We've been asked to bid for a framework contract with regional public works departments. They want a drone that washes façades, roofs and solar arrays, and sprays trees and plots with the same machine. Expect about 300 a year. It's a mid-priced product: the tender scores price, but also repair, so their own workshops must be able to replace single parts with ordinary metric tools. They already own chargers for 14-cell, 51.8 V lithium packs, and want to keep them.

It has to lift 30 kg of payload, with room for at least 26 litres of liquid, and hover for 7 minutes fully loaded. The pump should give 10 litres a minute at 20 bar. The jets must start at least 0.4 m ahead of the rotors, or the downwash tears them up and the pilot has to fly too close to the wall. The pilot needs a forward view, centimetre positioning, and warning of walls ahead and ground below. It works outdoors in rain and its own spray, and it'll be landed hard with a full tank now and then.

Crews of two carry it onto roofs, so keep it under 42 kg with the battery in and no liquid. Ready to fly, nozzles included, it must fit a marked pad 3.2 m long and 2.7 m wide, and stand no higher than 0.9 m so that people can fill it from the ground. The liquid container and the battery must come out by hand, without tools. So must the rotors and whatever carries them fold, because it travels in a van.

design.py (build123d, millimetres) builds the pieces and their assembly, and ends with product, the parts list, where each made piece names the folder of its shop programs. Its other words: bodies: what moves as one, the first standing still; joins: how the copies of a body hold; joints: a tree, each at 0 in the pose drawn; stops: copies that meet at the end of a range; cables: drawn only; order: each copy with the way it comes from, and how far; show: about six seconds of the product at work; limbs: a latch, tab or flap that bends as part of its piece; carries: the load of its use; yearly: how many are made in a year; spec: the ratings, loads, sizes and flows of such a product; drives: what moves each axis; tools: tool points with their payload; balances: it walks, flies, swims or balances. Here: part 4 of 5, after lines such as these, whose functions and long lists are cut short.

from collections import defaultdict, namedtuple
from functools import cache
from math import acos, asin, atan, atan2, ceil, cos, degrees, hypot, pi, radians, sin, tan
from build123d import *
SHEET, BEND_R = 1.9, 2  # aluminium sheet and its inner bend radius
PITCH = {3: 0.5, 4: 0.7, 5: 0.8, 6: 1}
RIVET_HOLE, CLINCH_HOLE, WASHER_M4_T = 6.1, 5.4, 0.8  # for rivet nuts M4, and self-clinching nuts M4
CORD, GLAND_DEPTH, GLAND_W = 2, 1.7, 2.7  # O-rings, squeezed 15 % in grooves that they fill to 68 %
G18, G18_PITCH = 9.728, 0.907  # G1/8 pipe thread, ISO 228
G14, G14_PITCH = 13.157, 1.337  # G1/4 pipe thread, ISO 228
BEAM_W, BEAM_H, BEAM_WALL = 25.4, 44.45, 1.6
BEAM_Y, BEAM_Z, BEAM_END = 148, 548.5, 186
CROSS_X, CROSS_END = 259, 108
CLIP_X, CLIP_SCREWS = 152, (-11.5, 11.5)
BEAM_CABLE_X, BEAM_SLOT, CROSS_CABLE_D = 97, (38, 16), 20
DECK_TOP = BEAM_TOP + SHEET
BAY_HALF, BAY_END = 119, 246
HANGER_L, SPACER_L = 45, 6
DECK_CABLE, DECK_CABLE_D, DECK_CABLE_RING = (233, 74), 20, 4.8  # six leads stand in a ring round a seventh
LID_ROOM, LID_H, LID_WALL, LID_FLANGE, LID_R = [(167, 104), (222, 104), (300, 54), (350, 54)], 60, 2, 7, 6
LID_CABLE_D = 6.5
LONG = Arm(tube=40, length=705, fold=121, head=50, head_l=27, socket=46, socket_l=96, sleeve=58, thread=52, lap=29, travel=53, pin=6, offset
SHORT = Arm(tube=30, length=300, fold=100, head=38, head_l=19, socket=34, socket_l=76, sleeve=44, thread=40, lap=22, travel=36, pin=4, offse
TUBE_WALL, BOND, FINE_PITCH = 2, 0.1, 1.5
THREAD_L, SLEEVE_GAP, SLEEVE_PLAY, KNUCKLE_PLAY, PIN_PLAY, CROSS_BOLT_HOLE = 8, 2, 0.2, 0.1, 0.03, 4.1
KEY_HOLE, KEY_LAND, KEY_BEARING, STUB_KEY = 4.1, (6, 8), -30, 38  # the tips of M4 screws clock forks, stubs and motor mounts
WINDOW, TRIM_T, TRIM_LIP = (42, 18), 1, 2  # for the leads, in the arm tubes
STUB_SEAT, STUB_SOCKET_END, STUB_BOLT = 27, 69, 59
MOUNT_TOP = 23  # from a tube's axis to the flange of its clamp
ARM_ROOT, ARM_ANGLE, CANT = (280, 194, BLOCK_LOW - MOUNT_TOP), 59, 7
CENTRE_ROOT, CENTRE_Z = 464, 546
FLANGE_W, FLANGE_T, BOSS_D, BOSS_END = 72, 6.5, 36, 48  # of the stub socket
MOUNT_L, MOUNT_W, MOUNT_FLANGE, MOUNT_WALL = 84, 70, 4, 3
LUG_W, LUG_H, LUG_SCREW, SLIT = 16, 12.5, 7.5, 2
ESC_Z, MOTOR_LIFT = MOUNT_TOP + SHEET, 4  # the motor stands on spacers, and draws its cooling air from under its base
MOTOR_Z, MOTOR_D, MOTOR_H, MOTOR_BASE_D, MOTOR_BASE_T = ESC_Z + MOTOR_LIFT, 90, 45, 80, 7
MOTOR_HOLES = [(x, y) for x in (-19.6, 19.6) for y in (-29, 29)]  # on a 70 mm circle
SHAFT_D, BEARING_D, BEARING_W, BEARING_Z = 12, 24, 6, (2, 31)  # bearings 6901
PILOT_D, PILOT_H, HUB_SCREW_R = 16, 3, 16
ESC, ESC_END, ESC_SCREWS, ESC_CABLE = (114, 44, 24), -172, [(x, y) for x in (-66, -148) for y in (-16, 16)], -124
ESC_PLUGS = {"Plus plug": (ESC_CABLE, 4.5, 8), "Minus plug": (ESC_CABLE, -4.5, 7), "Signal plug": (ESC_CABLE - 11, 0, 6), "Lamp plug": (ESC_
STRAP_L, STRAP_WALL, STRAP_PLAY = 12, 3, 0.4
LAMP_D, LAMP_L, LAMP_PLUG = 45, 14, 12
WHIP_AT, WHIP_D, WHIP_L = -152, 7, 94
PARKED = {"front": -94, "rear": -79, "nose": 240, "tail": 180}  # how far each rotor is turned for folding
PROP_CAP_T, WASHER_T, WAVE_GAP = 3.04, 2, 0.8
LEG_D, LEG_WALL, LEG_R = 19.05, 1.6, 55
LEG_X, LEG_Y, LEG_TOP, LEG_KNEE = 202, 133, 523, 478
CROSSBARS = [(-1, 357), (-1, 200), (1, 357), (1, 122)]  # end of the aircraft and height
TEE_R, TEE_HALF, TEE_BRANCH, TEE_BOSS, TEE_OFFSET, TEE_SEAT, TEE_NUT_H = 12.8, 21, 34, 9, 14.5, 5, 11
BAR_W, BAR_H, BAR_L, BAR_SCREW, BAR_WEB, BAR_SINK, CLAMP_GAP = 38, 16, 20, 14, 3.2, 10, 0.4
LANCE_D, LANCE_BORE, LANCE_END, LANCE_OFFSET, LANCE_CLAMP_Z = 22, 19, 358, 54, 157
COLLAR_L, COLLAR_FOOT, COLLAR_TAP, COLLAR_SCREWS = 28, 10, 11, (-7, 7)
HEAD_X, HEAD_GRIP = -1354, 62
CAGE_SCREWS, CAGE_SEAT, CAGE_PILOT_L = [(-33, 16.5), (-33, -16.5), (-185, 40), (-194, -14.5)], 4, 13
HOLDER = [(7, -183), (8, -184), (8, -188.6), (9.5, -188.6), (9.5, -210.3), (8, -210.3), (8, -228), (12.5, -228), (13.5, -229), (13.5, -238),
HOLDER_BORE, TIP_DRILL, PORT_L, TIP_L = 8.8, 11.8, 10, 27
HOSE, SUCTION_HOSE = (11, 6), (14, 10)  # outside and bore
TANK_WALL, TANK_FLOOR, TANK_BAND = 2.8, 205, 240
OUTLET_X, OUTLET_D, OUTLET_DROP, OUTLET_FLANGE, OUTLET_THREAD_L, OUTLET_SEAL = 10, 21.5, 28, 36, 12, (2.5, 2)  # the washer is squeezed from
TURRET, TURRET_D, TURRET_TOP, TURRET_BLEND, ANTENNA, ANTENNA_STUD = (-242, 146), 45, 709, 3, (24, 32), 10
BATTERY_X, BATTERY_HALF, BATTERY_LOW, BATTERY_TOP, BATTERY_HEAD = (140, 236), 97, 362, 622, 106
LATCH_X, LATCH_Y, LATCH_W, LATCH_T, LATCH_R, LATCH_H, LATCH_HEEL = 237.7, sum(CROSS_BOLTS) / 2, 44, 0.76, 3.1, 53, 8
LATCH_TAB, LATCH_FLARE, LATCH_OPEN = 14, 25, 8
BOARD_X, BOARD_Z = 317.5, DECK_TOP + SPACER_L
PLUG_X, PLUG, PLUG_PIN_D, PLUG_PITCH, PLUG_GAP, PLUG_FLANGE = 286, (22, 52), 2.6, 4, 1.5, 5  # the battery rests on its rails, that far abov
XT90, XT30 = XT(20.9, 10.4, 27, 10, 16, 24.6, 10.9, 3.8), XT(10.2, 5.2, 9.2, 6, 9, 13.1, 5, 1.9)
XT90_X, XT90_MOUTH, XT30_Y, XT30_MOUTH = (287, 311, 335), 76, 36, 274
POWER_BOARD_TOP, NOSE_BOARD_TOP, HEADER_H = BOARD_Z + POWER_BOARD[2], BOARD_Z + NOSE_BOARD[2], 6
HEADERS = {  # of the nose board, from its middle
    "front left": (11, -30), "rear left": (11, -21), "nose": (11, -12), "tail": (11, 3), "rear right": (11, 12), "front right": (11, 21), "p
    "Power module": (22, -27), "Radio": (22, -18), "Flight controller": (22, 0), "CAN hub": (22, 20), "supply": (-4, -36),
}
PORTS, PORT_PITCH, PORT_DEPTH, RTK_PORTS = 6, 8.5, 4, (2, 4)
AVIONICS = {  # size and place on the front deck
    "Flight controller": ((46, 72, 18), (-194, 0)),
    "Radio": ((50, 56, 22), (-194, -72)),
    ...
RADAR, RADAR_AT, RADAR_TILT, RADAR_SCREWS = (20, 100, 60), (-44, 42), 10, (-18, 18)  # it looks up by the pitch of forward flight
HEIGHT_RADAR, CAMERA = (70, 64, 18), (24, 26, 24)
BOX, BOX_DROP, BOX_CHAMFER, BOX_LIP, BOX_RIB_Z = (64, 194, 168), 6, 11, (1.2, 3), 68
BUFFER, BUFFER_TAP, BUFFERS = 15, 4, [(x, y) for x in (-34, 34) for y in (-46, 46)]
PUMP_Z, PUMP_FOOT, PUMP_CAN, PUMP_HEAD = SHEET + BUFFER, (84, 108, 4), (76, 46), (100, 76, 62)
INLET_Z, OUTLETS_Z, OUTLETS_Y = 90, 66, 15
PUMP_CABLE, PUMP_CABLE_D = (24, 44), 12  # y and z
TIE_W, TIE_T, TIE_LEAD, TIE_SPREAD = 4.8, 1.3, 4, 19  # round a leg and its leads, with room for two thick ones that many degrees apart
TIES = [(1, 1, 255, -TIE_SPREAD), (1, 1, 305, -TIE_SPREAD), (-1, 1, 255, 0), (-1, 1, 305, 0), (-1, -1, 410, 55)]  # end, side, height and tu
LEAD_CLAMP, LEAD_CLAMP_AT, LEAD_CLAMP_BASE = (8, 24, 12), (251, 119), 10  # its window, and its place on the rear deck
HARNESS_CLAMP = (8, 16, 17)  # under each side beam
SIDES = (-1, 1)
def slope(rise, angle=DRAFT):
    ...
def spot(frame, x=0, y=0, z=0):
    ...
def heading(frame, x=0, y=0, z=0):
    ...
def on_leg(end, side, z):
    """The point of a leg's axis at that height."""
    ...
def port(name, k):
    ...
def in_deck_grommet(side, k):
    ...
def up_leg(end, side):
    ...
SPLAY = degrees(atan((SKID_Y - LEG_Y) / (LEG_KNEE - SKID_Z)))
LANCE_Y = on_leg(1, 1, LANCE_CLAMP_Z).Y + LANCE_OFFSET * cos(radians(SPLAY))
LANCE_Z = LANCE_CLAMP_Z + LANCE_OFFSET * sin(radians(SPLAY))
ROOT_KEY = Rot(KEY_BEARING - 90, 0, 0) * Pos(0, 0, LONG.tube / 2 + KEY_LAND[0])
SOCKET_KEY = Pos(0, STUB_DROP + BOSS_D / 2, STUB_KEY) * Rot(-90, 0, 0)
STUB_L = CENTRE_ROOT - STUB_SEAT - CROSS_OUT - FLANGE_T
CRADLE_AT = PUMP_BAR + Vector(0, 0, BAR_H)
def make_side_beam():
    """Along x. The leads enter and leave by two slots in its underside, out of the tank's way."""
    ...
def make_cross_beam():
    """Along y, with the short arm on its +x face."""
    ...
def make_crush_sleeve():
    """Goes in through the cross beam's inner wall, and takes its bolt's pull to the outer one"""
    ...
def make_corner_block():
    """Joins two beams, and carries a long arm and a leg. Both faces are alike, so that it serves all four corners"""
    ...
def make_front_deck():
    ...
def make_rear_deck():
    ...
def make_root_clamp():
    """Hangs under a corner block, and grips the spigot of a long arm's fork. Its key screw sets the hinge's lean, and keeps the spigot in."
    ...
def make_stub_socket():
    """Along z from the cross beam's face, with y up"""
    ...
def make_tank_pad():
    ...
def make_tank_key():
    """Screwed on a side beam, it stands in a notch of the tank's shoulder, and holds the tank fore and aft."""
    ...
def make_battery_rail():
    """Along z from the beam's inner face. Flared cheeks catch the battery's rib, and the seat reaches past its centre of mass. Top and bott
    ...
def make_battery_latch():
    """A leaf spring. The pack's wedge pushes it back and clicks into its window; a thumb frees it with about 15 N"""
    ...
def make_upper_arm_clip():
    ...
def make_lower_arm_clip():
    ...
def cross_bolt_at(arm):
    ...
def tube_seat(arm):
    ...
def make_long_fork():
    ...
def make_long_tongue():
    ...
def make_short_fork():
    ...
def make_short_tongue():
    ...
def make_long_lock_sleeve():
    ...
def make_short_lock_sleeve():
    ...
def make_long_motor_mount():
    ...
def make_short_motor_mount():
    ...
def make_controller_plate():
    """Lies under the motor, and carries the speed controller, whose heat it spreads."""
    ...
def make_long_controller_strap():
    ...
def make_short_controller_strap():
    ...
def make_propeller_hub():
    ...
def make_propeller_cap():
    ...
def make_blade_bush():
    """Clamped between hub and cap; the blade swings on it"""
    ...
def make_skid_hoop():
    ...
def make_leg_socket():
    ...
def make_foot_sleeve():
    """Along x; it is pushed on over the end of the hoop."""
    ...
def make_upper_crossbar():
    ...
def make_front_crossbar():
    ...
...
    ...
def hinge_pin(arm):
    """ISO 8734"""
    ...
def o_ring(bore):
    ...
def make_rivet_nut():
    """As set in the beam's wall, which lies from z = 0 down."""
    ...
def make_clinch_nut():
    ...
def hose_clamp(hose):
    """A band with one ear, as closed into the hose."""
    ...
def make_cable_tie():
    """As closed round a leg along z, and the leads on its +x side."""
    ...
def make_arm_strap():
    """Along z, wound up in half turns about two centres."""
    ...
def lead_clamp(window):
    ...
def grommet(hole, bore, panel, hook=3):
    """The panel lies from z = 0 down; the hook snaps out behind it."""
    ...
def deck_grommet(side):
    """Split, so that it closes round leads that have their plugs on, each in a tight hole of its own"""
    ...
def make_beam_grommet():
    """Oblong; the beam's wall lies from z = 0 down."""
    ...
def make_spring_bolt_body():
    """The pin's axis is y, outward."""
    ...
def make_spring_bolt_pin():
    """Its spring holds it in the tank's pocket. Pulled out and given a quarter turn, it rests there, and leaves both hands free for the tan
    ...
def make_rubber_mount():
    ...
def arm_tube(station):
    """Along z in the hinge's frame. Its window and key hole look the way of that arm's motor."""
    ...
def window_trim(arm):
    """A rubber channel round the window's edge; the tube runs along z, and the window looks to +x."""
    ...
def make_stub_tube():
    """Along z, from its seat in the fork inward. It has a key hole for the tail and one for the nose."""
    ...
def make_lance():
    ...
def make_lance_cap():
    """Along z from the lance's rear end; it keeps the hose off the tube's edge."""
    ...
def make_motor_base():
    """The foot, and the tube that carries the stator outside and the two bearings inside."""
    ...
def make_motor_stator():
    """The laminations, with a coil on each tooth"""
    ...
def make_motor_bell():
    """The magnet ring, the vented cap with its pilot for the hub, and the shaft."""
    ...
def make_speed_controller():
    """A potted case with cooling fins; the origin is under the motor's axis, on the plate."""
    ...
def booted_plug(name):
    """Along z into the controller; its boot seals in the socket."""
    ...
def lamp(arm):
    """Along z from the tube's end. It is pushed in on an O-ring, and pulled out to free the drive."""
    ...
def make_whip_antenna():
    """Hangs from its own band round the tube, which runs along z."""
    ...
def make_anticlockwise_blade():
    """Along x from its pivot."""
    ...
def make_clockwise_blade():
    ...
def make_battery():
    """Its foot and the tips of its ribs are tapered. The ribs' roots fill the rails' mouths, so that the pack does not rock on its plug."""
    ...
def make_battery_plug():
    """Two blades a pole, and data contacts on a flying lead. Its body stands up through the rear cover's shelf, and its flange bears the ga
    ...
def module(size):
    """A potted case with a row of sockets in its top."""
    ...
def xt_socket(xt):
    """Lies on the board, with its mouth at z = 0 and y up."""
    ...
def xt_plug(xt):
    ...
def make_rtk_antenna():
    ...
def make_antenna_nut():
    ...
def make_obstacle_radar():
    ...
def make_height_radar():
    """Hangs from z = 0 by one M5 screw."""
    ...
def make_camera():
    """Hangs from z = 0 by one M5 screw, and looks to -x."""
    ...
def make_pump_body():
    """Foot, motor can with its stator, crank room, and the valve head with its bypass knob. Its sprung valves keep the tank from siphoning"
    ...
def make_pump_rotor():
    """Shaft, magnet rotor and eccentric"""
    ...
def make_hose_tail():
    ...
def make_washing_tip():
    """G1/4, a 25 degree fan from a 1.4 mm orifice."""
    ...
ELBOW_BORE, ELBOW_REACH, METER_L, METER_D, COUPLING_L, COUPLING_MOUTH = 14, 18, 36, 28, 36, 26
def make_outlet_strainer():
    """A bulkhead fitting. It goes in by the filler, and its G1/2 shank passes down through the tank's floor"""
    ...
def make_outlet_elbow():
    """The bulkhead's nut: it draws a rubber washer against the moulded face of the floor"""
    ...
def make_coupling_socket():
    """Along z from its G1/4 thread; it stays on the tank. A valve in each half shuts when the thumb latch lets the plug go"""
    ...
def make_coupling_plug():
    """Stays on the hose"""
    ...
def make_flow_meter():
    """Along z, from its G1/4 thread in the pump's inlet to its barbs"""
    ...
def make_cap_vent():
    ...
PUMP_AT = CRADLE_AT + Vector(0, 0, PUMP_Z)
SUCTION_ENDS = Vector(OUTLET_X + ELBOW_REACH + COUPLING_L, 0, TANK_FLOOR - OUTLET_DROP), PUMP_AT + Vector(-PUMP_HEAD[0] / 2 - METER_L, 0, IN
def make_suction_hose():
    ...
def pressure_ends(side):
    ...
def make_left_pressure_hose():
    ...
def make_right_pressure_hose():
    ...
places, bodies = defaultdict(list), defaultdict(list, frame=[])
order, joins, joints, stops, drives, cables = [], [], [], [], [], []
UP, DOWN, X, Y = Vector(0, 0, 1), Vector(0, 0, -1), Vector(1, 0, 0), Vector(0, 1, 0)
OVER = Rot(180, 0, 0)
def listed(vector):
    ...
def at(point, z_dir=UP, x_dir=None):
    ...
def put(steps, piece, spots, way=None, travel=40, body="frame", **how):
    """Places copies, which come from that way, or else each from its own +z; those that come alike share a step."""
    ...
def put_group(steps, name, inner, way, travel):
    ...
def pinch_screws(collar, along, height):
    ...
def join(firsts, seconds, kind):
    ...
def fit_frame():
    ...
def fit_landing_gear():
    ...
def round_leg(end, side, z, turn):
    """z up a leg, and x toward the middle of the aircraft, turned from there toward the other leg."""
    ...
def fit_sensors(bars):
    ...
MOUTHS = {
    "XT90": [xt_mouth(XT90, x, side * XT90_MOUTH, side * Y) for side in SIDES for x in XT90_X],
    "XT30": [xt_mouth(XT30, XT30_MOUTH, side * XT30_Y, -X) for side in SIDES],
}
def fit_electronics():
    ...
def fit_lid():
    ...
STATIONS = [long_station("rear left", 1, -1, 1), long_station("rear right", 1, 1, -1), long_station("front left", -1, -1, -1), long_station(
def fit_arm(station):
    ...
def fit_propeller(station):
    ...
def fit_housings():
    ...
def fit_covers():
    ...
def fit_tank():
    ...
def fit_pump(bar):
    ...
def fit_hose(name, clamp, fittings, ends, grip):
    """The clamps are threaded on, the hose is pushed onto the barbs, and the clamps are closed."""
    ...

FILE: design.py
def fit_lance(side, hoop, outlet):
    steps, name = [], "Left" if side < 0 else "Right"
    outward = Vector(0, side * cos(radians(SPLAY)), sin(radians(SPLAY)))
    head, axis = at((HEAD_X, side * LANCE_Y, LANCE_Z), -Y, X), at((HEAD_X, side * LANCE_Y, LANCE_Z), X)
    lance = put(steps, "Lance", [axis * Pos(0, 0, -HEAD_GRIP)])
    legs = [at(on_leg(end, side, LANCE_CLAMP_Z), outward, up_leg(end, side)) for end in SIDES]
    for leg in legs:
        inner, collar = [], at(spot(leg, z=LANCE_OFFSET), (side * X).cross(outward), -side * X)
        join(put(inner, "Lance collar", [collar]), lance, "clamp")
        saddle = put(inner, "Bar saddle", [leg], -outward)
        put(inner, "Saddle screw, thread lock", [leg * Pos(0, 0, BAR_H - BAR_WEB) * OVER], travel=25)
        put_group(steps, saddle[0], inner, X, LANCE_END - collar.position.X + 40)
        put(steps, "Pinch screw, thread lock", pinch_screws(collar, COLLAR_SCREWS, LANCE_D / 2 + LUG_SCREW), travel=25)
        join(saddle, [hoop], "clamp")
    join(put(steps, "Lance cap", [axis * Pos(0, 0, LANCE_END - HEAD_X)], travel=20), lance, "press")
    put_group(order, f"{name} lance", steps, outward, 40)
    put(order, "Bar cap", [leg * OVER for leg in legs], travel=25)
    put(order, "Bar clamp screw", [leg * OVER * Pos(0, way * BAR_SCREW, BAR_H) for leg in legs for way in SIDES], travel=35)
    inner = []
    put(inner, "Nozzle holder", [axis])
    tail = put(inner, "Pressure hose tail", [axis * Pos(0, 0, HOLDER[0][1])], travel=15)
    put(inner, "Washing tip", [axis * Pos(0, 0, HOLDER[-1][1]) * OVER], travel=15)
    put(order, "Nozzle cage right", [head], Y)
    put_group(order, f"{name} nozzle", inner, -Y, 40)
    fit_hose(f"{name} pressure hose", "Pressure hose clamp", [outlet, tail[0]], [(point, X) for point in pressure_ends(side)], "crimp")
    cage = put(order, "Nozzle cage left", [head])
    put(order, "Cage screw", [head * Pos(x, y, CAGE_SEAT) for x, y in CAGE_SCREWS])
    join(cage, lance, "clamp")


fit_frame()
fit_electronics()
fit_housings()
for station in STATIONS:
    fit_arm(station)
hoops, bars = fit_landing_gear()
fit_sensors(bars)
inlet, outlets = fit_pump(bars[3])
fit_lid()
fit_covers()
fit_tank()
fit_hose("Suction hose", "Suction hose clamp", inlet + ["Coupling plug-1"], zip(SUCTION_ENDS, (X, -X)), "clamp")
for side, outlet in zip(SIDES, outlets):
    fit_lance(side, hoops[side], outlet)
for end, side, z, turn in TIES:
    join(put(order, "Cable tie", [round_leg(end, side, z, turn + TIE_SPREAD / 2)], in_place="tied"), [hoops[side]], "tie")
for station in STATIONS:
    fit_propeller(station)
put(order, "Battery", [Pos()], travel=320, body="battery")
# Unlatched, the pack is lifted by its handle, and drops back onto its rails.
joints.append({"name": "battery", "type": "slide", "on": "frame", "moves": "battery", "at": [CLIP_X, 0, BEAM_Z], "axis": listed(UP), "range": [0, 320], "comes_out": True, "after": {"battery latch": LATCH_OPEN}, "holds_by": "hand"})
LATCH_ROOT = LATCH_R + LATCH_T
limbs = [{"name": "battery latch", "of": "Battery latch-1", "box": [[BATTERY_X[1] - CROSS_X, -LATCH_W, LATCH_ROOT], [0, LATCH_W, LATCH_H + 2 * LATCH_TAB]], "at": [LATCH_X, LATCH_Y, DECK_TOP + LATCH_ROOT], "axis": listed(Y), "range": [0, LATCH_OPEN]}]
stops.append({"joint": "battery", "at": 0, "between": ["Battery-1", "Battery rail-1"]})


# Wiring. Each harness is made with its plugs on, laid in the frame before the housings go on, and drawn out through its arm by its small plugs
# The power leads wear a woven sleeve from end to end, against chafe at hinges and cross bolts.

POWER_LEAD, PHASE_LEAD, PUMP_LEAD, TWIN_LEAD, SIGNAL_LEAD, THIN_LEAD = 5.6, 3.5, 3, 4, 3, 2
DECK_LEADS = {side: [SIGNAL_LEAD, second, SIGNAL_LEAD, THIN_LEAD, *[SIGNAL_LEAD] * 3] for side, second in zip(SIDES, (TWIN_LEAD, SIGNAL_LEAD))}
PUMP_LEAD_PITCH, PUMP_LEAD_SPREAD = 3.2, 15.5  # side by side, and in degrees round the leg
BEND = 3.2  # diameters
DARK = "black rubber"
LANES, DROPS, DROP_Y = (113, 125), (230, 223.5, 217), 110  # beside the battery: y of the runs along the deck, and x and y of their ways down
LAYERS = [(513, 116), (508, 113.5), (502.3, 110.5)]  # under a side beam: the height of each, and the x at which it turns up into the slot
BOLT_PASS = 7.6
WAVES, WAVE_L, WAVE_H = 10, 41, 12
BEHIND_BATTERY = BAY_END - 3.2
# The RTK antennas' leads lie in service loops over the lid, so that the front cover lifts clear while they are plugged in
SERVICE_LOOPS = {-1: [(-270, -10), (-240, -10), (-240, -50), (-215, -50)], 1: [(-270, 10), (-240, 10)]}
SERVICE_LOOP_Z = DECK_TOP + LID_H + 14
# The nose drive's pair dips away from the compass, and is twisted where it rises to its arm
NOSE_DIP_X, NOSE_DIP_Z, NOSE_RISE_X = -150, 502, -240

def one_turn(body, start, end, across):
    """Once round the line from start to end, easing in and out."""
    line, marks = end - start, []
    quarter = line * 0.22
    for k in (-1, 0, 1):
        shift = across.rotate(Axis((0, 0, 0), line), 180 + 90 * k)
        marks.append((body, start + line / 2 + quarter * k + shift, (quarter + line.normalized().cross(shift) * pi / 2).normalized()))
    return marks


def rounded_way(corners, radius, across=(0, 0, 0), twisted=()):
    """Straights and bends through corners, each a point on the frame or (body, point), shifted across by a vector that turns with them, and once round before each corner in twisted."""
    nodes = [(corner[0], Vector(corner[1])) if isinstance(tuple(corner)[0], str) else ("frame", Vector(corner)) for corner in corners]
    ways = [(b - a).normalized() for (_, a), (_, b) in zip(nodes, nodes[1:])]
    across = Vector(across)
    marks = [(nodes[0][0], nodes[0][1] + across, ways[0])]
    for (body, point), before, after in zip(nodes[1:], ways, ways[1:]):
        angle = degrees(acos(min(before.dot(after), 1)))
        run = slope(radius, angle / 2)
        if point in map(Vector, twisted):
            marks += one_turn(body, marks[-1][1] - across, point - before * run, across)
        marks.append((body, point - before * run + across, before))
        if angle > 0.5:
            across = across.rotate(Axis((0, 0, 0), before.cross(after)), angle)
            marks.append((body, point + after * run + across, after))
    marks.append((nodes[-1][0], nodes[-1][1] + across, ways[-1]))
    return [[body, listed(point), listed(way)] for body, point, way in marks]


def lead(d, corners):
    cables.append({"d": d, "finish": DARK, "through": rounded_way(corners, BEND * d)})


def into_plug(station, plug):
    """Along the tube, and up through its window."""
    x, y, _ = ESC_PLUGS[plug]
    return [(f"{station.name} arm", spot(station.motor, *point)) for point in ((x - 25, y), (x, y), (x, y, ESC_Z))]


def power_pair(station, corners, twisted):
    radius = (BEND + 0.5) * POWER_LEAD
    for side, plug in zip(SIDES, ("Minus plug", "Plus plug")):
        way = rounded_way(corners, radius, X * side * (POWER_LEAD / 2 + 0.1), twisted) + rounded_way(into_plug(station, plug), radius)
        cables.append({"d": POWER_LEAD, "finish": DARK, "through": way})


def slack(station, beside, above=0):
    """A lead snakes in a long tube, and gives the 35 mm that folding takes. The short arms' leads draw theirs from their bends in the frame."""
    start = cross_bolt_at(LONG) + WAVE_L / 2
    return [spot(station.hinge, beside, (-1) ** k * WAVE_H, start + k * WAVE_L) + UP * above for k in range(WAVES * (station.arm == LONG))]


def out_along_arm(station, beside):
    """Through the hinge that far beside its axis, round the cross bolts, and on toward the window."""
    arm, hinge, body = station.arm, station.hinge, f"{station.name} arm"
    wide = BOLT_PASS * beside / abs(beside)
    stub = [spot(hinge, beside, 0, -STUB_L), spot(hinge, wide, 0, -STUB_BOLT)] if arm == SHORT else []
    tube = [spot(hinge, beside, 0, tube_seat(arm) + 4), spot(hinge, wide, 0, cross_bolt_at(arm)), *slack(station, beside), spot(hinge, beside, 0, arm.length + ESC_CABLE - 70)]
    return [*stub, spot(hinge, beside, 0, -STUB_SEAT - 4), *((body, point) for point in tube)]


def arm_mouth(station, beside, y=DROP_Y, above=0):
    """Where a lead turns into the root of a long arm."""
    return spot(station.hinge, beside, 0, (y - ARM_ROOT[1]) / sin(radians(ARM_ANGLE))) + UP * above


def through_beam(side, layer, beside=0):
    """Out between leg and battery rail, through the clamp under a side beam, and forward inside the beam, clear of the tank's way."""
    (low, turn), y = LAYERS[layer], side * (BEAM_Y + beside)
    return [(182, side * (DROP_Y + beside), low), (166, y, low), (turn, y, low), (turn - 34, y, low + 40), (34 - turn, y, low + 40), (-turn, y, low), (-142, y, low)]


def up_deck(side, k, low, high):
    """Up through a grommet in the front deck, as one of its seven leads."""
    foot = Vector(-DECK_CABLE[0], side * DECK_CABLE[1]) + in_deck_grommet(side, k)
    return [foot + UP * low, foot + UP * high]


def header(name):
    return Vector(HEADERS[name]) + Vector(-BOARD_X, 0, NOSE_BOARD_TOP + HEADER_H)


def down_to(end, height):
    return [(end.X, end.Y, height), end]


def to_socket(side, k, low, end):
    height = DECK_TOP + 38 + 3 * k
    return [*up_deck(side, k, low, height), *down_to(end, height)]


def beside_leg(end, side, z, turn, over=LEG_D / 2):
    return spot(round_leg(end, side, z, turn), over + TIE_LEAD / 2 + 0.1)


def up_to_tee(end, turn):
    """Along the right leg through its ties, and over the upper tee."""
    bar = CROSSBARS[0][1]
    return [*(beside_leg(end, 1, z, turn) for z in (TIES[0][2] - 25, bar - 42)), *(beside_leg(end, 1, z, turn, TEE_R + 0.3) for z in (bar - 26, bar + 30))]


def wire_arm(station):
    name, motor, body = station.name, station.motor, f"{station.name} arm"
    side = -1 if "left" in name or name == "nose" else 1
    rank = {"rear": 0, "front": 1}.get(name.split()[0], 2)
    plug = spot(MOUTHS["XT90"][rank + len(XT90_X) * (side > 0)], z=XT90.grip)
    high, lane, drop = plug.Z + 5.8 * (rank == 2), side * LANES[0], side * DROP_Y
    forward = lambda layer: [(plug.X, side * LANES[1], high), (DROPS[rank] + 26, side * LANES[1], high), (DROPS[rank], drop, high), (DROPS[rank], drop, LAYERS[layer][0]), *through_beam(side, layer)]
    power_at, signal_at, twisted = -2, 5, []
    if rank == 0:
        power = [(plug.X, lane, high), (DROPS[0], lane, high), arm_mouth(station, power_at)]
        signal = [arm_mouth(station, signal_at), *through_beam(side, 0), *to_socket(side, 0, BEAM_Z - 6, header(name))]
    elif rank == 1:
        power = [*forward(2), (-180, drop, ARM_ROOT[2]), arm_mouth(station, power_at)]
        signal = [arm_mouth(station, signal_at, DROP_Y - 6), *to_socket(side, 2, BEAM_Z, header(name))]
    elif name == "nose":
        twisted = [(NOSE_RISE_X, -power_at, CENTRE_Z)]
        power = [*forward(1), (NOSE_DIP_X, -80, CENTRE_Z), (NOSE_DIP_X, -power_at, NOSE_DIP_Z), *twisted]
        signal = [(-DECK_CABLE[0] + 15, -signal_at, CENTRE_Z), *to_socket(side, 4, CENTRE_Z, header(name))]
    else:
        power = [(plug.X, lane, high), (CROSS_X + 3, lane, high), (CROSS_X, power_at, high - 1), (CROSS_X - 2, power_at, CENTRE_Z - 3)]
        signal = [(BEHIND_BATTERY - 4, signal_at, CENTRE_Z), (BEHIND_BATTERY - 2, drop - 4, CENTRE_Z), (BEHIND_BATTERY - 2, drop - 4, LAYERS[0][0]), *through_beam(1, 0, -4), *to_socket(1, 1, BEAM_Z + 5, header(name))]
    power_pair(station, [plug, *power, *out_along_arm(station, power_at)], twisted)
    lead(SIGNAL_LEAD, [*into_plug(station, "Signal plug")[::-1], *out_along_arm(station, signal_at)[::-1], *signal])
    for y in (-5, 0, 5):
        lead(PHASE_LEAD, [(body, spot(motor, x, y, MOTOR_Z + 4.5)) for x in (ESC_END + ESC[0], 1 - MOTOR_D / 2)])
    lead(THIN_LEAD, [(body, spot(motor, MOUNT_L / 2 - LAMP_PLUG)), *into_plug(station, "Lamp plug")[1:]])
    if rank == 1:
        r, edge = LONG.tube / 2 + THIN_LEAD / 2 + TRIM_T, ESC_CABLE - 12
        round_tube = [spot(motor * Rot(turn, 0, 0), edge, 0, r / cos(radians(20))) for turn in (130, 90, 50, 15)]
        whip = [spot(motor, WHIP_AT + 5) + DOWN * (r + 5), spot(motor, edge) + DOWN * (r + 5), *round_tube, spot(motor, edge, 5, 6)]
        whip += slack(station, signal_at, 4)[::-1] + [spot(station.hinge, signal_at, 0, z) + UP * 4 for z in (cross_bolt_at(LONG), tube_seat(LONG) + 4)]
        root = [spot(station.hinge, signal_at, 0, -STUB_SEAT - 4) + UP * 4, arm_mouth(station, signal_at, DROP_Y - 6, 4)]
        lead(THIN_LEAD, [*((body, point) for point in whip), *root, *to_socket(side, 3, BEAM_Z, port("Radio", 2 + side))])


def wire_pump():
    y, z = PUMP_CABLE[0], CRADLE_AT.Z + PUMP_CABLE[1]
    can = PUMP_AT.X - (PUMP_CAN[0] ** 2 / 4 - y * y) ** 0.5
    plugs = [spot(mouth, z=XT30.grip) for mouth in MOUTHS["XT30"]]
    bar = CROSSBARS[2][1]

    def climb(k):
        height, turn = z - k * PUMP_LEAD_PITCH, -TIE_SPREAD / 2 - k * PUMP_LEAD_SPREAD
        return [(can, y, height), (CRADLE_AT.X - BOX[0] - 18, y, height), beside_leg(1, 1, TIES[0][2] - 45 - 7 * k, turn, 20), *up_to_tee(1, turn)]

    for k in range(2):
        over, pole = bar + 24 + 2 * k * PUMP_LEAD_PITCH, plugs[1] + Y * k * PUMP_LEAD_PITCH
        lead(PUMP_LEAD, [*climb(k - 1), (BEHIND_BATTERY, LANES[0], over), (BEHIND_BATTERY, pole.Y, over), (BEHIND_BATTERY, pole.Y, pole.Z), pole])
    lead(SIGNAL_LEAD, [*climb(1), beside_leg(1, 1, LEG_KNEE - 25, 0), *through_beam(1, 0, 4), *to_socket(1, 4, BEAM_Z + 8, header("pump"))])
    inlet = PUMP_AT + Vector(-PUMP_HEAD[0] / 2, METER_D / 2 - 2, INLET_Z)
    lead(THIN_LEAD, [inlet - X * 7.2, inlet])
    data = Vector(PLUG_X - PLUG[0] / 2, -20, plugs[0].Z)
    for d, start, beside, k, end in ((TWIN_LEAD, plugs[0], -4, 1, header("supply")), (SIGNAL_LEAD, data, 4, 5, port("CAN hub", 5))):
        behind = [(BEHIND_BATTERY, start.Y, start.Z), (BEHIND_BATTERY, start.Y, LAYERS[0][0] - beside / 2), (BEHIND_BATTERY, -DROP_Y - beside, LAYERS[0][0] - beside / 2)]
        lead(d, [start, *behind, *through_beam(-1, 0, beside), *to_socket(-1, k, BEAM_Z - 9, end)])


def wire_avionics():
    links = [
        (header("Power module"), port("Power module", 0)), (port("Power module", 4), port("Flight controller", 1)), (header("CAN hub"), port("CAN hub", 1)),
        (port("CAN hub", 0), port("Flight controller", 3)), (port("Radio", 4), port("Flight controller", 0)), (port("RTK receiver", 0), port("Flight controller", 4)),
        (header("Radio"), port("Radio", 2)), (header("Flight controller"), port("Flight controller", 2)), (port("CAN hub", 2), port("RTK receiver", 1)),
    ]
    for k, (start, end) in enumerate(links):
        height = DECK_TOP + 29 + 3.2 * (k // 3)
        lead(SIGNAL_LEAD, [*down_to(start, height)[::-1], *down_to(end, height)])
    for side, k in zip(SIDES, RTK_PORTS):
        stud = Vector(TURRET[0], side * TURRET[1], TURRET_TOP - ANTENNA_STUD)
        loop = [(x, y, SERVICE_LOOP_Z) for x, y in SERVICE_LOOPS[side]]
        lead(THIN_LEAD, [*down_to(stud, SERVICE_LOOP_Z)[::-1], *loop, *down_to(port("RTK receiver", k), SERVICE_LOOP_Z)])
    upper, lower = (on_leg(-1, 0, height) for _, height in CROSSBARS[:2])
    radar = Pos(upper + UP * BAR_H) * RADAR_FRAME
    lead(SIGNAL_LEAD, [spot(radar, RADAR[0] / 2), spot(radar, 40), *to_socket(1, 5, LEG_KNEE + 8, port("CAN hub", 3))])
    gauge = lower + Vector(0, HEIGHT_RADAR[1] / 2, -BAR_H - HEIGHT_RADAR[2] / 2)
    lead(SIGNAL_LEAD, [gauge, gauge + Vector(14, 30, 14), beside_leg(-1, 1, lower.Z, 0, 20), *up_to_tee(-1, 0), beside_leg(-1, 1, LEG_KNEE - 65, 70, TEE_R), *to_socket(1, 6, LEG_KNEE + 14, port("CAN hub", 4))])
    camera = upper + Vector(0, -CAMERA[1] / 2, -BAR_H - CAMERA[2] / 2)
    lead(SIGNAL_LEAD, [camera, camera + Vector(14, -30, 14), beside_leg(-1, -1, upper.Z + 10, 45, 28), *(beside_leg(-1, -1, TIES[-1][2] + z, TIES[-1][3]) for z in (-14, 18)), *to_socket(-1, 6, LEG_KNEE + 14, port("Radio", 0))])


# Rail 51.8 V: battery (14 cells, 30 Ah, with its own fuse and switch), 600 A plug, power board; about 190 A in loaded hover, and 550 A with every drive at its peak.
#   Six speed controllers, 31 A each in hover and 90 A at most: an XT90 plug, a pair of 6 mm2 leads and two bullet plugs each. Each drives its motor by three phase leads.
#   Pump, 12 A: fuse 16 A, XT30 plug, a pair of 1.5 mm2 leads down the rear right leg.
#   Nose board, 0.5 A: fuse 3 A, XT30 plug, twin lead through the left beam. It passes the rail on to the radio and the power module.
# Rail 12 V, 0.7 A: converter on the nose board, to the CAN hub, and with the CAN lines on to both radars and the RTK receiver. The radio feeds the camera.
# Rail 12 V, 0.2 A, in each speed controller: the lamp at the end of its tube.
# Rail 5 V, 0.7 A: power module, flight controller, and through the nose board the flow meter.
# Signals: flight controller, nose board, one lead to each speed controller, and one to the pump that brings back the flow meter's pulses.
# The battery's gauge reports current, charge, cell voltages and temperatures: data contacts in the plug, a lead through the left beam, CAN hub, flight controller.
# Two RTK antennas go to their receiver, and two whip antennas through the front arms to the radio.
# Stop: a radio command disarms the motors, and they and the pump stop when their signal fails. Pulling the battery cuts every rail.
for station in STATIONS:
    wire_arm(station)
wire_pump()
wire_avionics()


def placed(piece, shape):
    return [place * shape for place in places[piece]]


if __name__ == "__main__":
    assembly = Compound(children=[
        *placed("Side beam", make_side_beam()),  # Side beam
        *placed("Cross beam", make_cross_beam()),  # Cross beam
        *placed("Crush sleeve", make_crush_sleeve()),  # Crush sleeve
        *placed("Corner block", make_corner_block()),  # Corner block
        *placed("Stub socket", make_stub_socket()),  # Stub socket
        *placed("Leg socket", make_leg_socket()),  # Leg socket
        *placed("Root clamp", make_root_clamp()),  # Root clamp
        *placed("Front deck", make_front_deck()),  # Front deck
        *placed("Rear deck", make_rear_deck()),  # Rear deck
        *placed("Tank pad", make_tank_pad()),  # Tank pad
        *placed("Tank key", make_tank_key()),  # Tank key
        *placed("Battery rail", make_battery_rail()),  # Battery rail
        *placed("Battery latch", make_battery_latch()),  # Battery latch
        *placed("Upper arm clip", make_upper_arm_clip()),  # Upper arm clip
        *placed("Lower arm clip", make_lower_arm_clip()),  # Lower arm clip
        *placed("Long fork", make_long_fork()),  # Long fork
        *placed("Long tongue", make_long_tongue()),  # Long tongue
        *placed("Long lock sleeve", make_long_lock_sleeve()),  # Long lock sleeve
        *placed("Short fork", make_short_fork()),  # Short fork
        *placed("Short tongue", make_short_tongue()),  # Short tongue
        *placed("Short lock sleeve", make_short_lock_sleeve()),  # Short lock sleeve
        *placed("Long motor mount", make_long_motor_mount()),  # Long motor mount
        *placed("Short motor mount", make_short_motor_mount()),  # Short motor mount
        *placed("Controller plate", make_controller_plate()),  # Controller plate
        *placed("Long controller strap", make_long_controller_strap()),  # Long controller strap
        *placed("Short controller strap", make_short_controller_strap()),  # Short controller strap
        *placed("Propeller hub", make_propeller_hub()),  # Propeller hub
        *placed("Blade bush", make_blade_bush()),  # Blade bush
        *placed("Propeller cap", make_propeller_cap()),  # Propeller cap
        *placed("Skid hoop", make_skid_hoop()),  # Skid hoop
        *placed("Foot sleeve", make_foot_sleeve()),  # Foot sleeve
        *placed("Upper crossbar", make_upper_crossbar()),  # Upper crossbar
        *placed("Front crossbar", make_front_crossbar()),  # Front crossbar
        *placed("Rear crossbar", make_rear_crossbar()),  # Rear crossbar
        *placed("Tee cap", make_tee_cap()),  # Tee cap
        *placed("Tee base", make_tee_base()),  # Tee base
        *placed("Bar cap", make_bar_cap()),  # Bar cap
        *placed("Bar saddle", make_bar_saddle()),  # Bar saddle
        *placed("Lance collar", make_lance_collar()),  # Lance collar
        *placed("Nozzle cage left", make_nozzle_cage_left()),  # Nozzle cage left
        *placed("Nozzle cage right", make_nozzle_cage_right()),  # Nozzle cage right
        *placed("Nozzle holder", make_nozzle_holder()),  # Nozzle holder
        *placed("Tank", make_tank()),  # Tank
        *placed("Filler cap", make_filler_cap()),  # Filler cap
        *placed("Cap gasket", make_cap_gasket()),  # Cap gasket
        *placed("Tank foot", make_tank_foot()),  # Tank foot
        *placed("Front cover", make_front_cover()),  # Front cover
        *placed("Rear cover", make_rear_cover()),  # Rear cover
        *placed("Avionics lid", make_avionics_lid()),  # Avionics lid
        *placed("Lid gasket", make_lid_gasket()),  # Lid gasket
        *placed("Plug gasket", make_plug_gasket()),  # Plug gasket
        *placed("Nose housing", make_nose_housing()),  # Nose housing
        *placed("Tail housing", make_tail_housing()),  # Tail housing
        *placed("Pump box front", make_pump_box_front()),  # Pump box front
        *placed("Pump box rear", make_pump_box_rear()),  # Pump box rear
        *placed("Pump cradle", make_pump_cradle()),  # Pump cradle
        *placed("Radar bracket", make_radar_bracket()),  # Radar bracket
        *placed("Power board", make_power_board()),  # Power board
        *placed("Nose board", make_nose_board()),  # Nose board
        *placed("Stub socket bolt", cap_screw(5, 40)),  # Stub socket bolt
        *placed("Beam bolt", cap_screw(5, 55)),  # Beam bolt
        *placed("Root screw, thread lock", cap_screw(5, 20)),  # Root screw, thread lock
        *placed("Leg socket screw, thread lock", cap_screw(6, 35)),  # Leg socket screw, thread lock
        *placed("Leg bolt", cap_screw(4, 35)),  # Leg bolt
        *placed("Long cross bolt", cap_screw(4, 55)),  # Long cross bolt
        *placed("Short cross bolt", cap_screw(4, 40)),  # Short cross bolt
        *placed("Bar clamp screw", cap_screw(4, 30)),  # Bar clamp screw
        *placed("Pinch screw, thread lock", cap_screw(4, 16)),  # Pinch screw, thread lock
        *placed("Motor screw, thread lock", cap_screw(4, 16)),  # Motor screw, thread lock
        *placed("Key screw, thread lock", button_screw(4, 10)),  # Key screw, thread lock
        *placed("Short key screw, thread lock", button_screw(4, 5)),  # Short key screw, thread lock
        *placed("Hub screw, thread lock", cap_screw(4, 14)),  # Hub screw, thread lock
        *placed("Clip screw", button_screw(4, 16)),  # Clip screw
        *placed("Rail screw", button_screw(4, 12)),  # Rail screw
        *placed("Mount screw", button_screw(4, 5)),  # Mount screw
        *placed("Panel screw", button_screw(4, 10)),  # Panel screw
        *placed("Bracket screw", button_screw(4, 8)),  # Bracket screw
        *placed("Board screw", button_screw(4, 16)),  # Board screw
        *placed("Controller screw", button_screw(3, 8)),  # Controller screw
        *placed("Saddle screw, thread lock", button_screw(5, 12)),  # Saddle screw, thread lock
        *placed("Pad screw", button_screw(4, 12)),  # Pad screw
        *placed("Rivet nut", make_rivet_nut()),  # Rivet nut
        *placed("Clinch nut", make_clinch_nut()),  # Clinch nut
        *placed("Tee screw", tapping_screw(3.5, 16)),  # Tee screw
        *placed("Cage screw", tapping_screw(2.9, 13)),  # Cage screw
        *placed("Lock nut M4", lock_nut(4)),  # Lock nut M4
        *placed("Lock nut M5", lock_nut(5)),  # Lock nut M5
        *placed("Antenna nut", make_antenna_nut()),  # Antenna nut
        *placed("Long hinge pin", hinge_pin(LONG)),  # Long hinge pin
        *placed("Short hinge pin", hinge_pin(SHORT)),  # Short hinge pin
        *placed("Long drag ring", o_ring(LONG.thread - 2 * CORD)),  # Long drag ring
        *placed("Short drag ring", o_ring(SHORT.thread - 2 * CORD)),  # Short drag ring
        *placed("Long lamp seal", o_ring(LONG.tube - 2 * (TUBE_WALL + CORD))),  # Long lamp seal
        *placed("Short lamp seal", o_ring(SHORT.tube - 2 * (TUBE_WALL + CORD))),  # Short lamp seal
        *placed("Blade screw, thread lock", button_screw(6, 25)),  # Blade screw, thread lock
        *placed("Blade washer", ring(20, 10.5, WASHER_T)),  # Blade washer
        *placed("Blade wave washer", ring(18, 10.5, WAVE_GAP)),  # Blade wave washer
        *placed("Washer M4", ring(9, 4.3, WASHER_M4_T)),  # Washer M4
        *placed("Washer M5", ring(10, 5.3, 1)),  # Washer M5
        *placed("Cross beam grommet", grommet(CROSS_CABLE_D, 15, BEAM_WALL, 2)),  # Cross beam grommet
        *placed("Tail grommet", grommet(CROSS_CABLE_D, 15, BEAM_WALL + SHEET, 1)),  # Tail grommet
        *placed("Stub grommet", grommet(CROSS_CABLE_D, 15, FLANGE_T + BEAM_WALL, 1)),  # Stub grommet
        *placed("Board spacer", ring(8, 4.3, SPACER_L)),  # Board spacer
        *placed("Motor spacer", ring(8, 4.3, MOTOR_LIFT)),  # Motor spacer
        *placed("Post 45", post(45)),  # Post 45
        *placed("Post 120", post(120)),  # Post 120
        *placed("Post 65", post(65)),  # Post 65
        *placed("Post 75", post(75)),  # Post 75
        *placed("Beam grommet", make_beam_grommet()),  # Beam grommet
        *placed("Deck grommet", deck_grommet(1)),  # Deck grommet
        *placed("Supply grommet", deck_grommet(-1)),  # Supply grommet
        *placed("Lid vent", make_lid_vent()),  # Lid vent
        *placed("Lid grommet", grommet(LID_CABLE_D, THIN_LEAD, LID_WALL, 0.8)),  # Lid grommet
        *placed("Outlet washer", ring(OUTLET_FLANGE, 21, OUTLET_SEAL[0])),  # Outlet washer
        *placed("Spring bolt body", make_spring_bolt_body()),  # Spring bolt body
        *placed("Spring bolt pin", make_spring_bolt_pin()),  # Spring bolt pin
        *placed("Rubber mount", make_rubber_mount()),  # Rubber mount
        *placed("Rear left arm tube", arm_tube(STATIONS[0])),  # Rear left arm tube
        *placed("Rear right arm tube", arm_tube(STATIONS[1])),  # Rear right arm tube
        *placed("Front left arm tube", arm_tube(STATIONS[2])),  # Front left arm tube
        *placed("Front right arm tube", arm_tube(STATIONS[3])),  # Front right arm tube
        *placed("Nose arm tube", arm_tube(STATIONS[4])),  # Nose arm tube
        *placed("Tail arm tube", arm_tube(STATIONS[5])),  # Tail arm tube
        *placed("Long window trim", window_trim(LONG)),  # Long window trim
        *placed("Short window trim", window_trim(SHORT)),  # Short window trim
        *placed("Stub tube", make_stub_tube()),  # Stub tube
        *placed("Lance", make_lance()),  # Lance
        *placed("Lance cap", make_lance_cap()),  # Lance cap
        *placed("Motor base", make_motor_base()),  # Motor base
        *placed("Motor stator", make_motor_stator()),  # Motor stator
        *placed("Motor bearing", ring(BEARING_D, SHAFT_D, BEARING_W)),  # Motor bearing
        *placed("Motor bell", make_motor_bell()),  # Motor bell
        *placed("Speed controller", make_speed_controller()),  # Speed controller
        *placed("Plus plug", booted_plug("Plus plug")),  # Plus plug
        *placed("Minus plug", booted_plug("Minus plug")),  # Minus plug
        *placed("Signal plug", booted_plug("Signal plug")),  # Signal plug
        *placed("Lamp plug", booted_plug("Lamp plug")),  # Lamp plug
        *placed("Long arm lamp", lamp(LONG)),  # Long arm lamp
        *placed("Short arm lamp", lamp(SHORT)),  # Short arm lamp
        *placed("Whip antenna", make_whip_antenna()),  # Whip antenna
        *placed("Anticlockwise blade", make_anticlockwise_blade()),  # Anticlockwise blade
        *placed("Clockwise blade", make_clockwise_blade()),  # Clockwise blade
        *placed("Battery", make_battery()),  # Battery
        *placed("Battery plug", make_battery_plug()),  # Battery plug
        *placed("XT90 socket", xt_socket(XT90)),  # XT90 socket
        *placed("XT90 plug", xt_plug(XT90)),  # XT90 plug
        *placed("XT30 socket", xt_socket(XT30)),  # XT30 socket
        *placed("XT30 plug", xt_plug(XT30)),  # XT30 plug
        *placed("Flight controller", module(AVIONICS["Flight controller"][0])),  # Flight controller
        *placed("Radio", module(AVIONICS["Radio"][0])),  # Radio
        *placed("RTK receiver", module(AVIONICS["RTK receiver"][0])),  # RTK receiver
        *placed("Power module", module(AVIONICS["Power module"][0])),  # Power module
        *placed("CAN hub", module(AVIONICS["CAN hub"][0])),  # CAN hub
        *placed("RTK antenna", make_rtk_antenna()),  # RTK antenna
        *placed("Obstacle radar", make_obstacle_radar()),  # Obstacle radar
        *placed("Height radar", make_height_radar()),  # Height radar
        *placed("Camera", make_camera()),  # Camera
        *placed("Pump body", make_pump_body()),  # Pump body
        *placed("Pump rotor", make_pump_rotor()),  # Pump rotor
        *placed("Pressure hose tail", make_hose_tail()),  # Pressure hose tail
        *placed("Washing tip", make_washing_tip()),  # Washing tip
        *placed("Outlet elbow", make_outlet_elbow()),  # Outlet elbow
        *placed("Outlet strainer", make_outlet_strainer()),  # Outlet strainer
        *placed("Coupling socket", make_coupling_socket()),  # Coupling socket
        *placed("Coupling plug", make_coupling_plug()),  # Coupling plug
        *placed("Flow meter", make_flow_meter()),  # Flow meter
        *placed("Cap vent", make_cap_vent()),  # Cap vent
        *placed("Pressure hose clamp", hose_clamp(HOSE)),  # Pressure hose clamp
        *placed("Suction hose clamp", hose_clamp(SUCTION_HOSE)),  # Suction hose clamp
        *placed("Cable tie", make_cable_tie()),  # Cable tie
        *placed("Arm strap", make_arm_strap()),  # Arm strap
        *placed("Lead clamp", lead_clamp(LEAD_CLAMP)),  # Lead clamp
        *placed("Harness clamp", lead_clamp(HARNESS_CLAMP)),  # Harness clamp
        *placed("Suction hose", make_suction_hose()),  # Suction hose
        *placed("Left pressure hose", make_left_pressure_hose()),  # Left pressure hose
        *placed("Right pressure hose", make_right_pressure_hose()),  # Right pressure hose
    ])


def thread(male, d, pitch, start, end):
    return {"male": male, "d": d, "pitch": pitch, "from": listed(start), "to": listed(end)}


def tapped(d, mouths, depth):
    return [thread(False, d, PITCH[d], mouth, Vector(mouth) + Vector(depth)) for mouth in mouths]


def pipe(d):
    return thread(True, d, G14_PITCH if d == G14 else G18_PITCH, (0, 0, 0), (0, 0, -7))


def post_threads(length):
    return tapped(4, [(0, 0, 0)], (0, 0, POST_TAP)) + tapped(4, [(0, 0, length)], (0, 0, -POST_TAP))


def flying(turns):
    return {f"{station.name} rotor": 360 * turns + PARKED[station.name.split()[0]] for station in STATIONS} | {"pump": 360 * turns}


def folding(*names):
    return {f"{station.name} fold": station.arm.fold for station in STATIONS if station.name.startswith(names)}


def key_thread(place, depth):
    return tapped(4, [place.position], heading(place, z=-depth))


def lock_thread(male, arm):
    return thread(male, arm.thread, FINE_PITCH, (0, 0, -arm.step), (0, 0, -arm.step - THREAD_L))


def made(folder, material, finish, **more):
    return {"folder": folder, "material": material, "finish": finish, **more}


def unit(name, material, finish, grams, **more):
    return {"bought": name, "material": material, "finish": finish, "grams": grams, **more}


def stainless(size):
    return {"bought": size, "material": "stainless steel 304", "finish": "blackened stainless steel"}


BLACK = "#2b2b2d anodised"
ALUMINIUM, HARD_ALUMINIUM, SHEET_ALUMINIUM = "aluminium 6061-T6", "aluminium 7075-T6", "aluminium 5052-H32"
MOTOR = "brushless outrunner motor 8122, 100 KV, 61 V, 3,500 W, on two sealed bearings 6901"
PUMP = "brushless motor for 14 cells, up to 61 V, 500 W, with its controller and plunger pump head, 10 litres a minute at 20 bar, with bypass valve"
SPRING_BOLT = "spring bolt with flange and rest position, pin 8 mm, stroke 12 mm, 8 to 20 N, flange drilled and spot-faced for M4 rivet nuts"
COUPLING = "dry-break quick coupling, both halves valved, G1/4 to hose 10 mm, EPDM seals"
PUMP_PORTS = [thread(False, G14, G14_PITCH, (-PUMP_HEAD[0] / 2, 0, INLET_Z), (PORT_L - PUMP_HEAD[0] / 2, 0, INLET_Z))]
PUMP_PORTS += [thread(False, G18, G18_PITCH, (PUMP_HEAD[0] / 2, side * OUTLETS_Y, OUTLETS_Z), (PUMP_HEAD[0] / 2 - PORT_L, side * OUTLETS_Y, OUTLETS_Z)) for side in SIDES]
FLOWS = [{"of": "water", "bar": 0.05, "in": [OUTLET_X, 0, TANK_FLOOR], "out": listed(PUMP_AT + Vector(-PUMP_HEAD[0] / 2, 0, INLET_Z)), "bore": 7}]
FLOWS += [{"of": "water", "bar": 20, "in": listed(PUMP_AT + Vector(PUMP_HEAD[0] / 2, side * OUTLETS_Y, OUTLETS_Z)), "out": [HEAD_X + HOLDER[-1][1] - 15, side * LANCE_Y, LANCE_Z], "bore": 3.5} for side in SIDES]

# Machine screws that have neither a lock nut nor thread lock are bought with a nylon patch, which does not harm plastics. Pipe threads get sealant.
product = {
    "name": "Six-rotor agricultural washing and spraying drone",
    "yearly": 300,
    "pieces": {
        "Side beam": made("side_beam", ALUMINIUM, BLACK),
        "Cross beam": made("cross_beam", ALUMINIUM, BLACK),
        "Crush sleeve": made("crush_sleeve", ALUMINIUM, BLACK),
        "Corner block": made("corner_block", ALUMINIUM, BLACK),
        "Stub socket": made("stub_socket", ALUMINIUM, BLACK, threads=key_thread(SOCKET_KEY, (BOSS_D - SHORT.tube) / 2)),
        "Leg socket": made("leg_socket", ALUMINIUM, BLACK),
        "Root clamp": made("root_clamp", ALUMINIUM, BLACK, threads=key_thread(ROOT_KEY, KEY_LAND[0])),
        "Front deck": made("front_deck", SHEET_ALUMINIUM, "#b3c83c paint"),
        "Rear deck": made("rear_deck", SHEET_ALUMINIUM, "#b3c83c paint"),
        "Tank pad": made("tank_pad", "PA6-GF30", "#1c1c1e plastic"),

        "Tank key": made("tank_key", ALUMINIUM, BLACK),
        "Battery rail": made("battery_rail", "PA6-GF30", "#1c1c1e plastic"),
        "Battery latch": made("battery_latch", "stainless spring steel 301", "stainless steel", flexible=True),
        "Upper arm clip": made("upper_arm_clip", "TPU", "#1c1c1e plastic"),
        "Lower arm clip": made("lower_arm_clip", "TPU", "#1c1c1e plastic"),
        "Long fork": made("long_fork", HARD_ALUMINIUM, BLACK, threads=[lock_thread(True, LONG)]),
        "Long tongue": made("long_tongue", HARD_ALUMINIUM, BLACK),
        "Long lock sleeve": made("long_lock_sleeve", ALUMINIUM, BLACK, threads=[lock_thread(False, LONG)]),
        "Short fork": made("short_fork", HARD_ALUMINIUM, BLACK, threads=[lock_thread(True, SHORT)]),
        "Short tongue": made("short_tongue", HARD_ALUMINIUM, BLACK),
        "Short lock sleeve": made("short_lock_sleeve", ALUMINIUM, BLACK, threads=[lock_thread(False, SHORT)]),
        "Long motor mount": made("long_motor_mount", ALUMINIUM, BLACK, threads=key_thread(Pos(0, 0, MOUNT_TOP), MOUNT_TOP - LONG.tube / 2)),
        "Short motor mount": made("short_motor_mount", ALUMINIUM, BLACK, threads=key_thread(Pos(0, 0, MOUNT_TOP), MOUNT_TOP - SHORT.tube / 2)),
        "Controller plate": made("controller_plate", SHEET_ALUMINIUM, BLACK),
        "Long controller strap": made("long_controller_strap", "PA6-GF30", "#1c1c1e plastic"),
        "Short controller strap": made("short_controller_strap", "PA6-GF30", "#1c1c1e plastic"),
        "Propeller hub": made("propeller_hub", HARD_ALUMINIUM, BLACK),
        "Blade bush": made("blade_bush", HARD_ALUMINIUM, BLACK),
        "Propeller cap": made("propeller_cap", ALUMINIUM, BLACK),
        "Skid hoop": made("skid_hoop", ALUMINIUM, "#38383a paint"),
        "Foot sleeve": made("foot_sleeve", "rubber EPDM", "black rubber"),
        "Upper crossbar": made("upper_crossbar", ALUMINIUM, BLACK),
        "Front crossbar": made("front_crossbar", ALUMINIUM, BLACK),
        "Rear crossbar": made("rear_crossbar", ALUMINIUM, BLACK),
        "Tee cap": made("tee_cap", "PA6-GF30", "#1c1c1e plastic"),
        "Tee base": made("tee_base", "PA6-GF30", "#1c1c1e plastic"),
        "Bar cap": made("bar_cap", ALUMINIUM, BLACK),
        "Bar saddle": made("bar_saddle", ALUMINIUM, BLACK),
        "Lance collar": made("lance_collar", ALUMINIUM, BLACK),
        "Nozzle cage left": made("nozzle_cage_left", "PA6-GF30", "#1c1c1e plastic"),
        "Nozzle cage right": made("nozzle_cage_right", "PA6-GF30", "#1c1c1e plastic"),
        "Nozzle holder": made("nozzle_holder", ALUMINIUM, BLACK),
        "Tank": made("tank", "HDPE", "#e8e8e8 plastic"),
        "Filler cap": made("filler_cap", "PP", "#1c1c1e plastic"),
        "Cap gasket": made("cap_gasket", "foam", "black rubber"),
        "Tank foot": made("tank_foot", "HDPE", "#1c1c1e plastic"),
        "Front cover": made("front_cover", "ASA", "#b3c83c plastic"),
        "Rear cover": made("rear_cover", "ASA", "#b3c83c plastic"),
        "Avionics lid": made("avionics_lid", "ASA", "#2a2a2c plastic"),
        "Lid gasket": made("lid_gasket", "foam", "black rubber"),
        "Plug gasket": made("plug_gasket", "foam", "black rubber"),
        "Nose housing": made("nose_housing", "PA6-GF30", "#2a2a2c plastic"),
        "Tail housing": made("tail_housing", "PA6-GF30", "#2a2a2c plastic"),
        "Pump box front": made("pump_box_front", "ASA", "#2a2a2c plastic"),
        "Pump box rear": made("pump_box_rear", "ASA", "#2a2a2c plastic"),
        "Pump cradle": made("pump_cradle", SHEET_ALUMINIUM, BLACK),
        "Radar bracket": made("radar_bracket", SHEET_ALUMINIUM, BLACK),
        "Power board": made("power_board", "FR4", "green"),
        "Nose board": made("nose_board", "FR4", "green"),
        "Stub socket bolt": stainless("ISO4762 M5x40"),
        "Beam bolt": stainless("ISO4762 M5x55"),
        "Root screw, thread lock": stainless("ISO4762 M5x20"),
        "Leg socket screw, thread lock": stainless("ISO4762 M6x35"),
        "Leg bolt": stainless("ISO4762 M4x35"),
        "Long cross bolt": stainless("ISO4762 M4x55"),
        "Short cross bolt": stainless("ISO4762 M4x40"),
        "Bar clamp screw": stainless("ISO4762 M4x30"),
        "Pinch screw, thread lock": stainless("ISO4762 M4x16"),
        "Motor screw, thread lock": stainless("ISO4762 M4x16"),
        "Key screw, thread lock": stainless("ISO7380 M4x10"),
        "Short key screw, thread lock": stainless("ISO7380 M4x5"),
        "Hub screw, thread lock": stainless("ISO4762 M4x14"),
        "Clip screw": stainless("ISO7380 M4x16"),
        "Rail screw": stainless("ISO7380 M4x12"),
        "Mount screw": stainless("ISO7380 M4x5"),
        "Panel screw": stainless("ISO7380 M4x10"),
        "Bracket screw": stainless("ISO7380 M4x8"),
        "Board screw": stainless("ISO7380 M4x16"),
        "Controller screw": stainless("ISO7380 M3x8"),
        "Saddle screw, thread lock": stainless("ISO7380 M5x12"),
        "Pad screw": stainless("ISO7380 M4x12"),
        "Rivet nut": unit("rivet nut M4, flat head, grip 0.5 to 2", "stainless steel 304", "stainless steel", 1.6, set=True, threads=tapped(4, [(0, 0, -3.5)], (0, 0, -4))),
        "Clinch nut": stainless("CLINCH M4"),
        "Tee screw": stainless("TAPPING 3.5x16"),
        "Cage screw": stainless("TAPPING 2.9x13"),
        "Lock nut M4": stainless("ISO10511 M4"),
        "Lock nut M5": stainless("ISO10511 M5"),
        "Antenna nut": stainless("ISO4035 M6"),
        "Long hinge pin": unit("hardened dowel pin 6 m6 x 30, stainless C1, ISO 8734", "stainless steel 420", "stainless steel", 6.6),
        "Short hinge pin": unit("hardened dowel pin 4 m6 x 20, stainless C1, ISO 8734", "stainless steel 420", "stainless steel", 2),
        "Long drag ring": {"bought": "ORING 48x2", "material": "rubber EPDM", "finish": "black rubber"},
        "Short drag ring": {"bought": "ORING 36x2", "material": "rubber EPDM", "finish": "black rubber"},
        "Long lamp seal": {"bought": "ORING 32x2", "material": "rubber EPDM", "finish": "black rubber"},
        "Short lamp seal": {"bought": "ORING 22x2", "material": "rubber EPDM", "finish": "black rubber"},
        "Blade screw, thread lock": stainless("ISO7380 M6x25"),
        "Blade washer": unit("ptfe washer M10, 10.5 x 20 x 2", "PTFE", "#1c1c1e plastic", 1),
        "Blade wave washer": unit("wave spring washer 10.5 x 18 x 0.25, free height 1.3, 60 N at 0.8", "stainless spring steel", "stainless steel", 0.4, flexible=True),
        "Washer M4": stainless("ISO7089 M4"),
        "Washer M5": stainless("ISO7089 M5"),
        "Cross beam grommet": unit("rubber grommet for a 20 mm hole, 20 x 15, 1.5 mm panel", "rubber EPDM", "black rubber", 1.5),
        "Tail grommet": unit("rubber grommet for a 20 mm hole, 20 x 15, 3.5 mm panel", "rubber EPDM", "black rubber", 1.7),
        "Stub grommet": unit("rubber grommet for a 20 mm hole, 20 x 15, 8 mm panel", "rubber EPDM", "black rubber", 2.5),
        "Board spacer": unit("aluminium spacer M4, 8 x 4.3 x 6", "aluminium", "aluminium", 0.6),
        "Motor spacer": unit("aluminium spacer M4, 8 x 4.3 x 4", "aluminium", "#2b2b2d anodised", 0.4),
        "Post 45": unit("hexagon standoff M4 x 45, female-female, 7 across flats", "aluminium", "#2b2b2d anodised", 4.5, threads=post_threads(45)),
        "Post 120": unit("hexagon standoff M4 x 120, female-female, 7 across flats", "aluminium", "#2b2b2d anodised", 13, threads=post_threads(120)),
        "Post 65": unit("hexagon standoff M4 x 65, female-female, 7 across flats", "aluminium", "#2b2b2d anodised", 7, threads=post_threads(65)),
        "Post 75": unit("hexagon standoff M4 x 75, female-female, 7 across flats", "aluminium", "#2b2b2d anodised", 8, threads=post_threads(75)),
        "Beam grommet": unit("oblong rubber grommet for a 38 x 16 slot, 1.5 mm panel", "rubber EPDM", "black rubber", 3),
        "Deck grommet": unit("sealing multi-cable grommet for a 20 mm hole, split, IP65, six cables of 3 mm and one of 2", "rubber EPDM", "black rubber", 2.7),
        "Supply grommet": unit("sealing multi-cable grommet for a 20 mm hole, split, IP65, five cables of 3 mm, one of 4 and one of 2", "rubber EPDM", "black rubber", 2.7),
        "Lid vent": unit("self-adhesive breather membrane on a polyester carrier, 30 mm, IP65, 40 litres a minute at 70 mbar", "PET", "#e8e8e8 plastic", 0.2),
        "Lid grommet": unit("sealing rubber grommet for a 6.5 mm hole and a 2 mm cable, split", "rubber EPDM", "black rubber", 0.5),
        "Outlet washer": unit("flat sealing washer G1/2, 21 x 36 x 2.5", "rubber EPDM", "black rubber", 2),
        "Spring bolt body": unit(SPRING_BOLT, "aluminium", "#2b2b2d anodised", 21),
        "Spring bolt pin": unit(SPRING_BOLT, "stainless steel", "blackened stainless steel", 24),
        "Rubber mount": unit("rubber buffer mount 15 x 15 M4, two tapped holes", "rubber CR", "black rubber", 6, threads=tapped(4, [(0, 0, 0)], (0, 0, BUFFER_TAP)) + tapped(4, [(0, 0, BUFFER)], (0, 0, -BUFFER_TAP))),
        **{f"{station.name.capitalize()} arm tube": unit(f"roll-wrapped carbon tube {station.arm.tube} x {station.arm.tube - 2 * TUBE_WALL}, cut and drilled, {station.name}", "carbon fibre", "#3a3a3c plastic", 265 if station.arm == LONG else 88) for station in STATIONS},
        "Long window trim": unit("rubber edge trim for a 2 mm wall, cut for a 40 mm tube's window", "rubber EPDM", "black rubber", 1),
        "Short window trim": unit("rubber edge trim for a 2 mm wall, cut for a 30 mm tube's window", "rubber EPDM", "black rubber", 1),
        "Stub tube": unit("roll-wrapped carbon tube 30 x 26, short length, drilled", "carbon fibre", "#3a3a3c plastic", 43),
        "Lance": unit("roll-wrapped carbon tube 22 x 19", "carbon fibre", "#3a3a3c plastic", 265),
        "Lance cap": unit("rubber end cap for a 22 mm tube, with an 11 mm hole", "rubber EPDM", "black rubber", 3),
        "Motor base": unit(MOTOR, "aluminium 7075", "#2b2b2d anodised", 110, threads=tapped(4, [(x, y, 0) for x, y in MOTOR_HOLES], (0, 0, MOTOR_BASE_T))),
        "Motor stator": unit(MOTOR, "copper on silicon steel", "copper", 400),
        "Motor bearing": unit(MOTOR, "stainless steel", "steel", 11),
        "Motor bell": unit(MOTOR, "aluminium and steel", "#2a2a2c paint", 250, threads=tapped(4, [spot(Rot(0, 0, 60 + 120 * k), HUB_SCREW_R, 0, MOTOR_H) for k in range(3)], (0, 0, -6.6))),
        "Speed controller": unit("field-oriented speed controller 14S, 61 V, 80 A, 120 A peak, sensorless, potted IPX6", "aluminium", "#2a2a2c paint", 150, threads=tapped(3, [(x, y, 0) for x, y in ESC_SCREWS], (0, 0, 7)) + tapped(3, [(ESC_END + STRAP_L / 2, 0, ESC[2])], (0, 0, -7))),
        "Plus plug": unit("bullet connector 6 mm, one pole, 120 A, in a sealing boot", "silicone", "#b02020 rubber", 3),
        "Minus plug": unit("bullet connector 5.5 mm, one pole, 100 A, in a sealing boot", "silicone", "black rubber", 2.5),
        "Signal plug": unit("keyed round connector, two poles, in a 6 mm sealing boot", "silicone", "black rubber", 0.8),
        "Lamp plug": unit("keyed round connector, two poles, in a 5 mm sealing boot", "silicone", "black rubber", 0.6),
        "Long arm lamp": unit("navigation lamp 12 V 2 W, for a 40 mm tube", "PC", "#b8b8ba plastic", 22),
        "Short arm lamp": unit("navigation lamp 12 V 2 W, for a 30 mm tube", "PC", "#b8b8ba plastic", 20),
        "Whip antenna": unit("whip antenna 2.4 GHz with a band clip for a 40 mm tube", "ABS", "#1c1c1e plastic", 14),
        "Anticlockwise blade": unit("folding propeller blade 31 x 11 inch, anticlockwise", "carbon-filled nylon", "#2a2a2c plastic", 68),
        "Clockwise blade": unit("folding propeller blade 31 x 11 inch, clockwise", "carbon-filled nylon", "#2a2a2c plastic", 68),
        "Battery": unit("lithium polymer battery 14S, 51.8 V, 30 Ah, with protection board, fuse, thermistors and CAN gauge", "PC-ABS", "#8c8c90 plastic", 10000),
        "Battery plug": unit("blade battery connector 600 A, four blades and CAN contacts, board mount, with sealing flange", "PA6-GF30 V0", "#1c1c1e plastic", 100),
        "XT90 socket": unit("board connector XT90PW-M, two poles, 90 A", "PA6 V0", "#e0b020 plastic", 11),
        "XT90 plug": unit("cable connector XT90H-F, two poles, 90 A", "PA6 V0", "#e0b020 plastic", 10),
        "XT30 socket": unit("board connector XT30PW-M, two poles, 30 A", "PA6 V0", "#e0b020 plastic", 1.5),
        "XT30 plug": unit("cable connector XT30U-F, two poles, 30 A", "PA6 V0", "#e0b020 plastic", 1.3),
        "Flight controller": unit("flight controller 5 V 3 W, with IMU, barometer and compass", "aluminium", "#2a2a2c paint", 87),
        "Radio": unit("radio and video link 2.4 GHz, 7 to 72 V, 6 W, with antenna sockets", "aluminium", "#2a2a2c paint", 74),
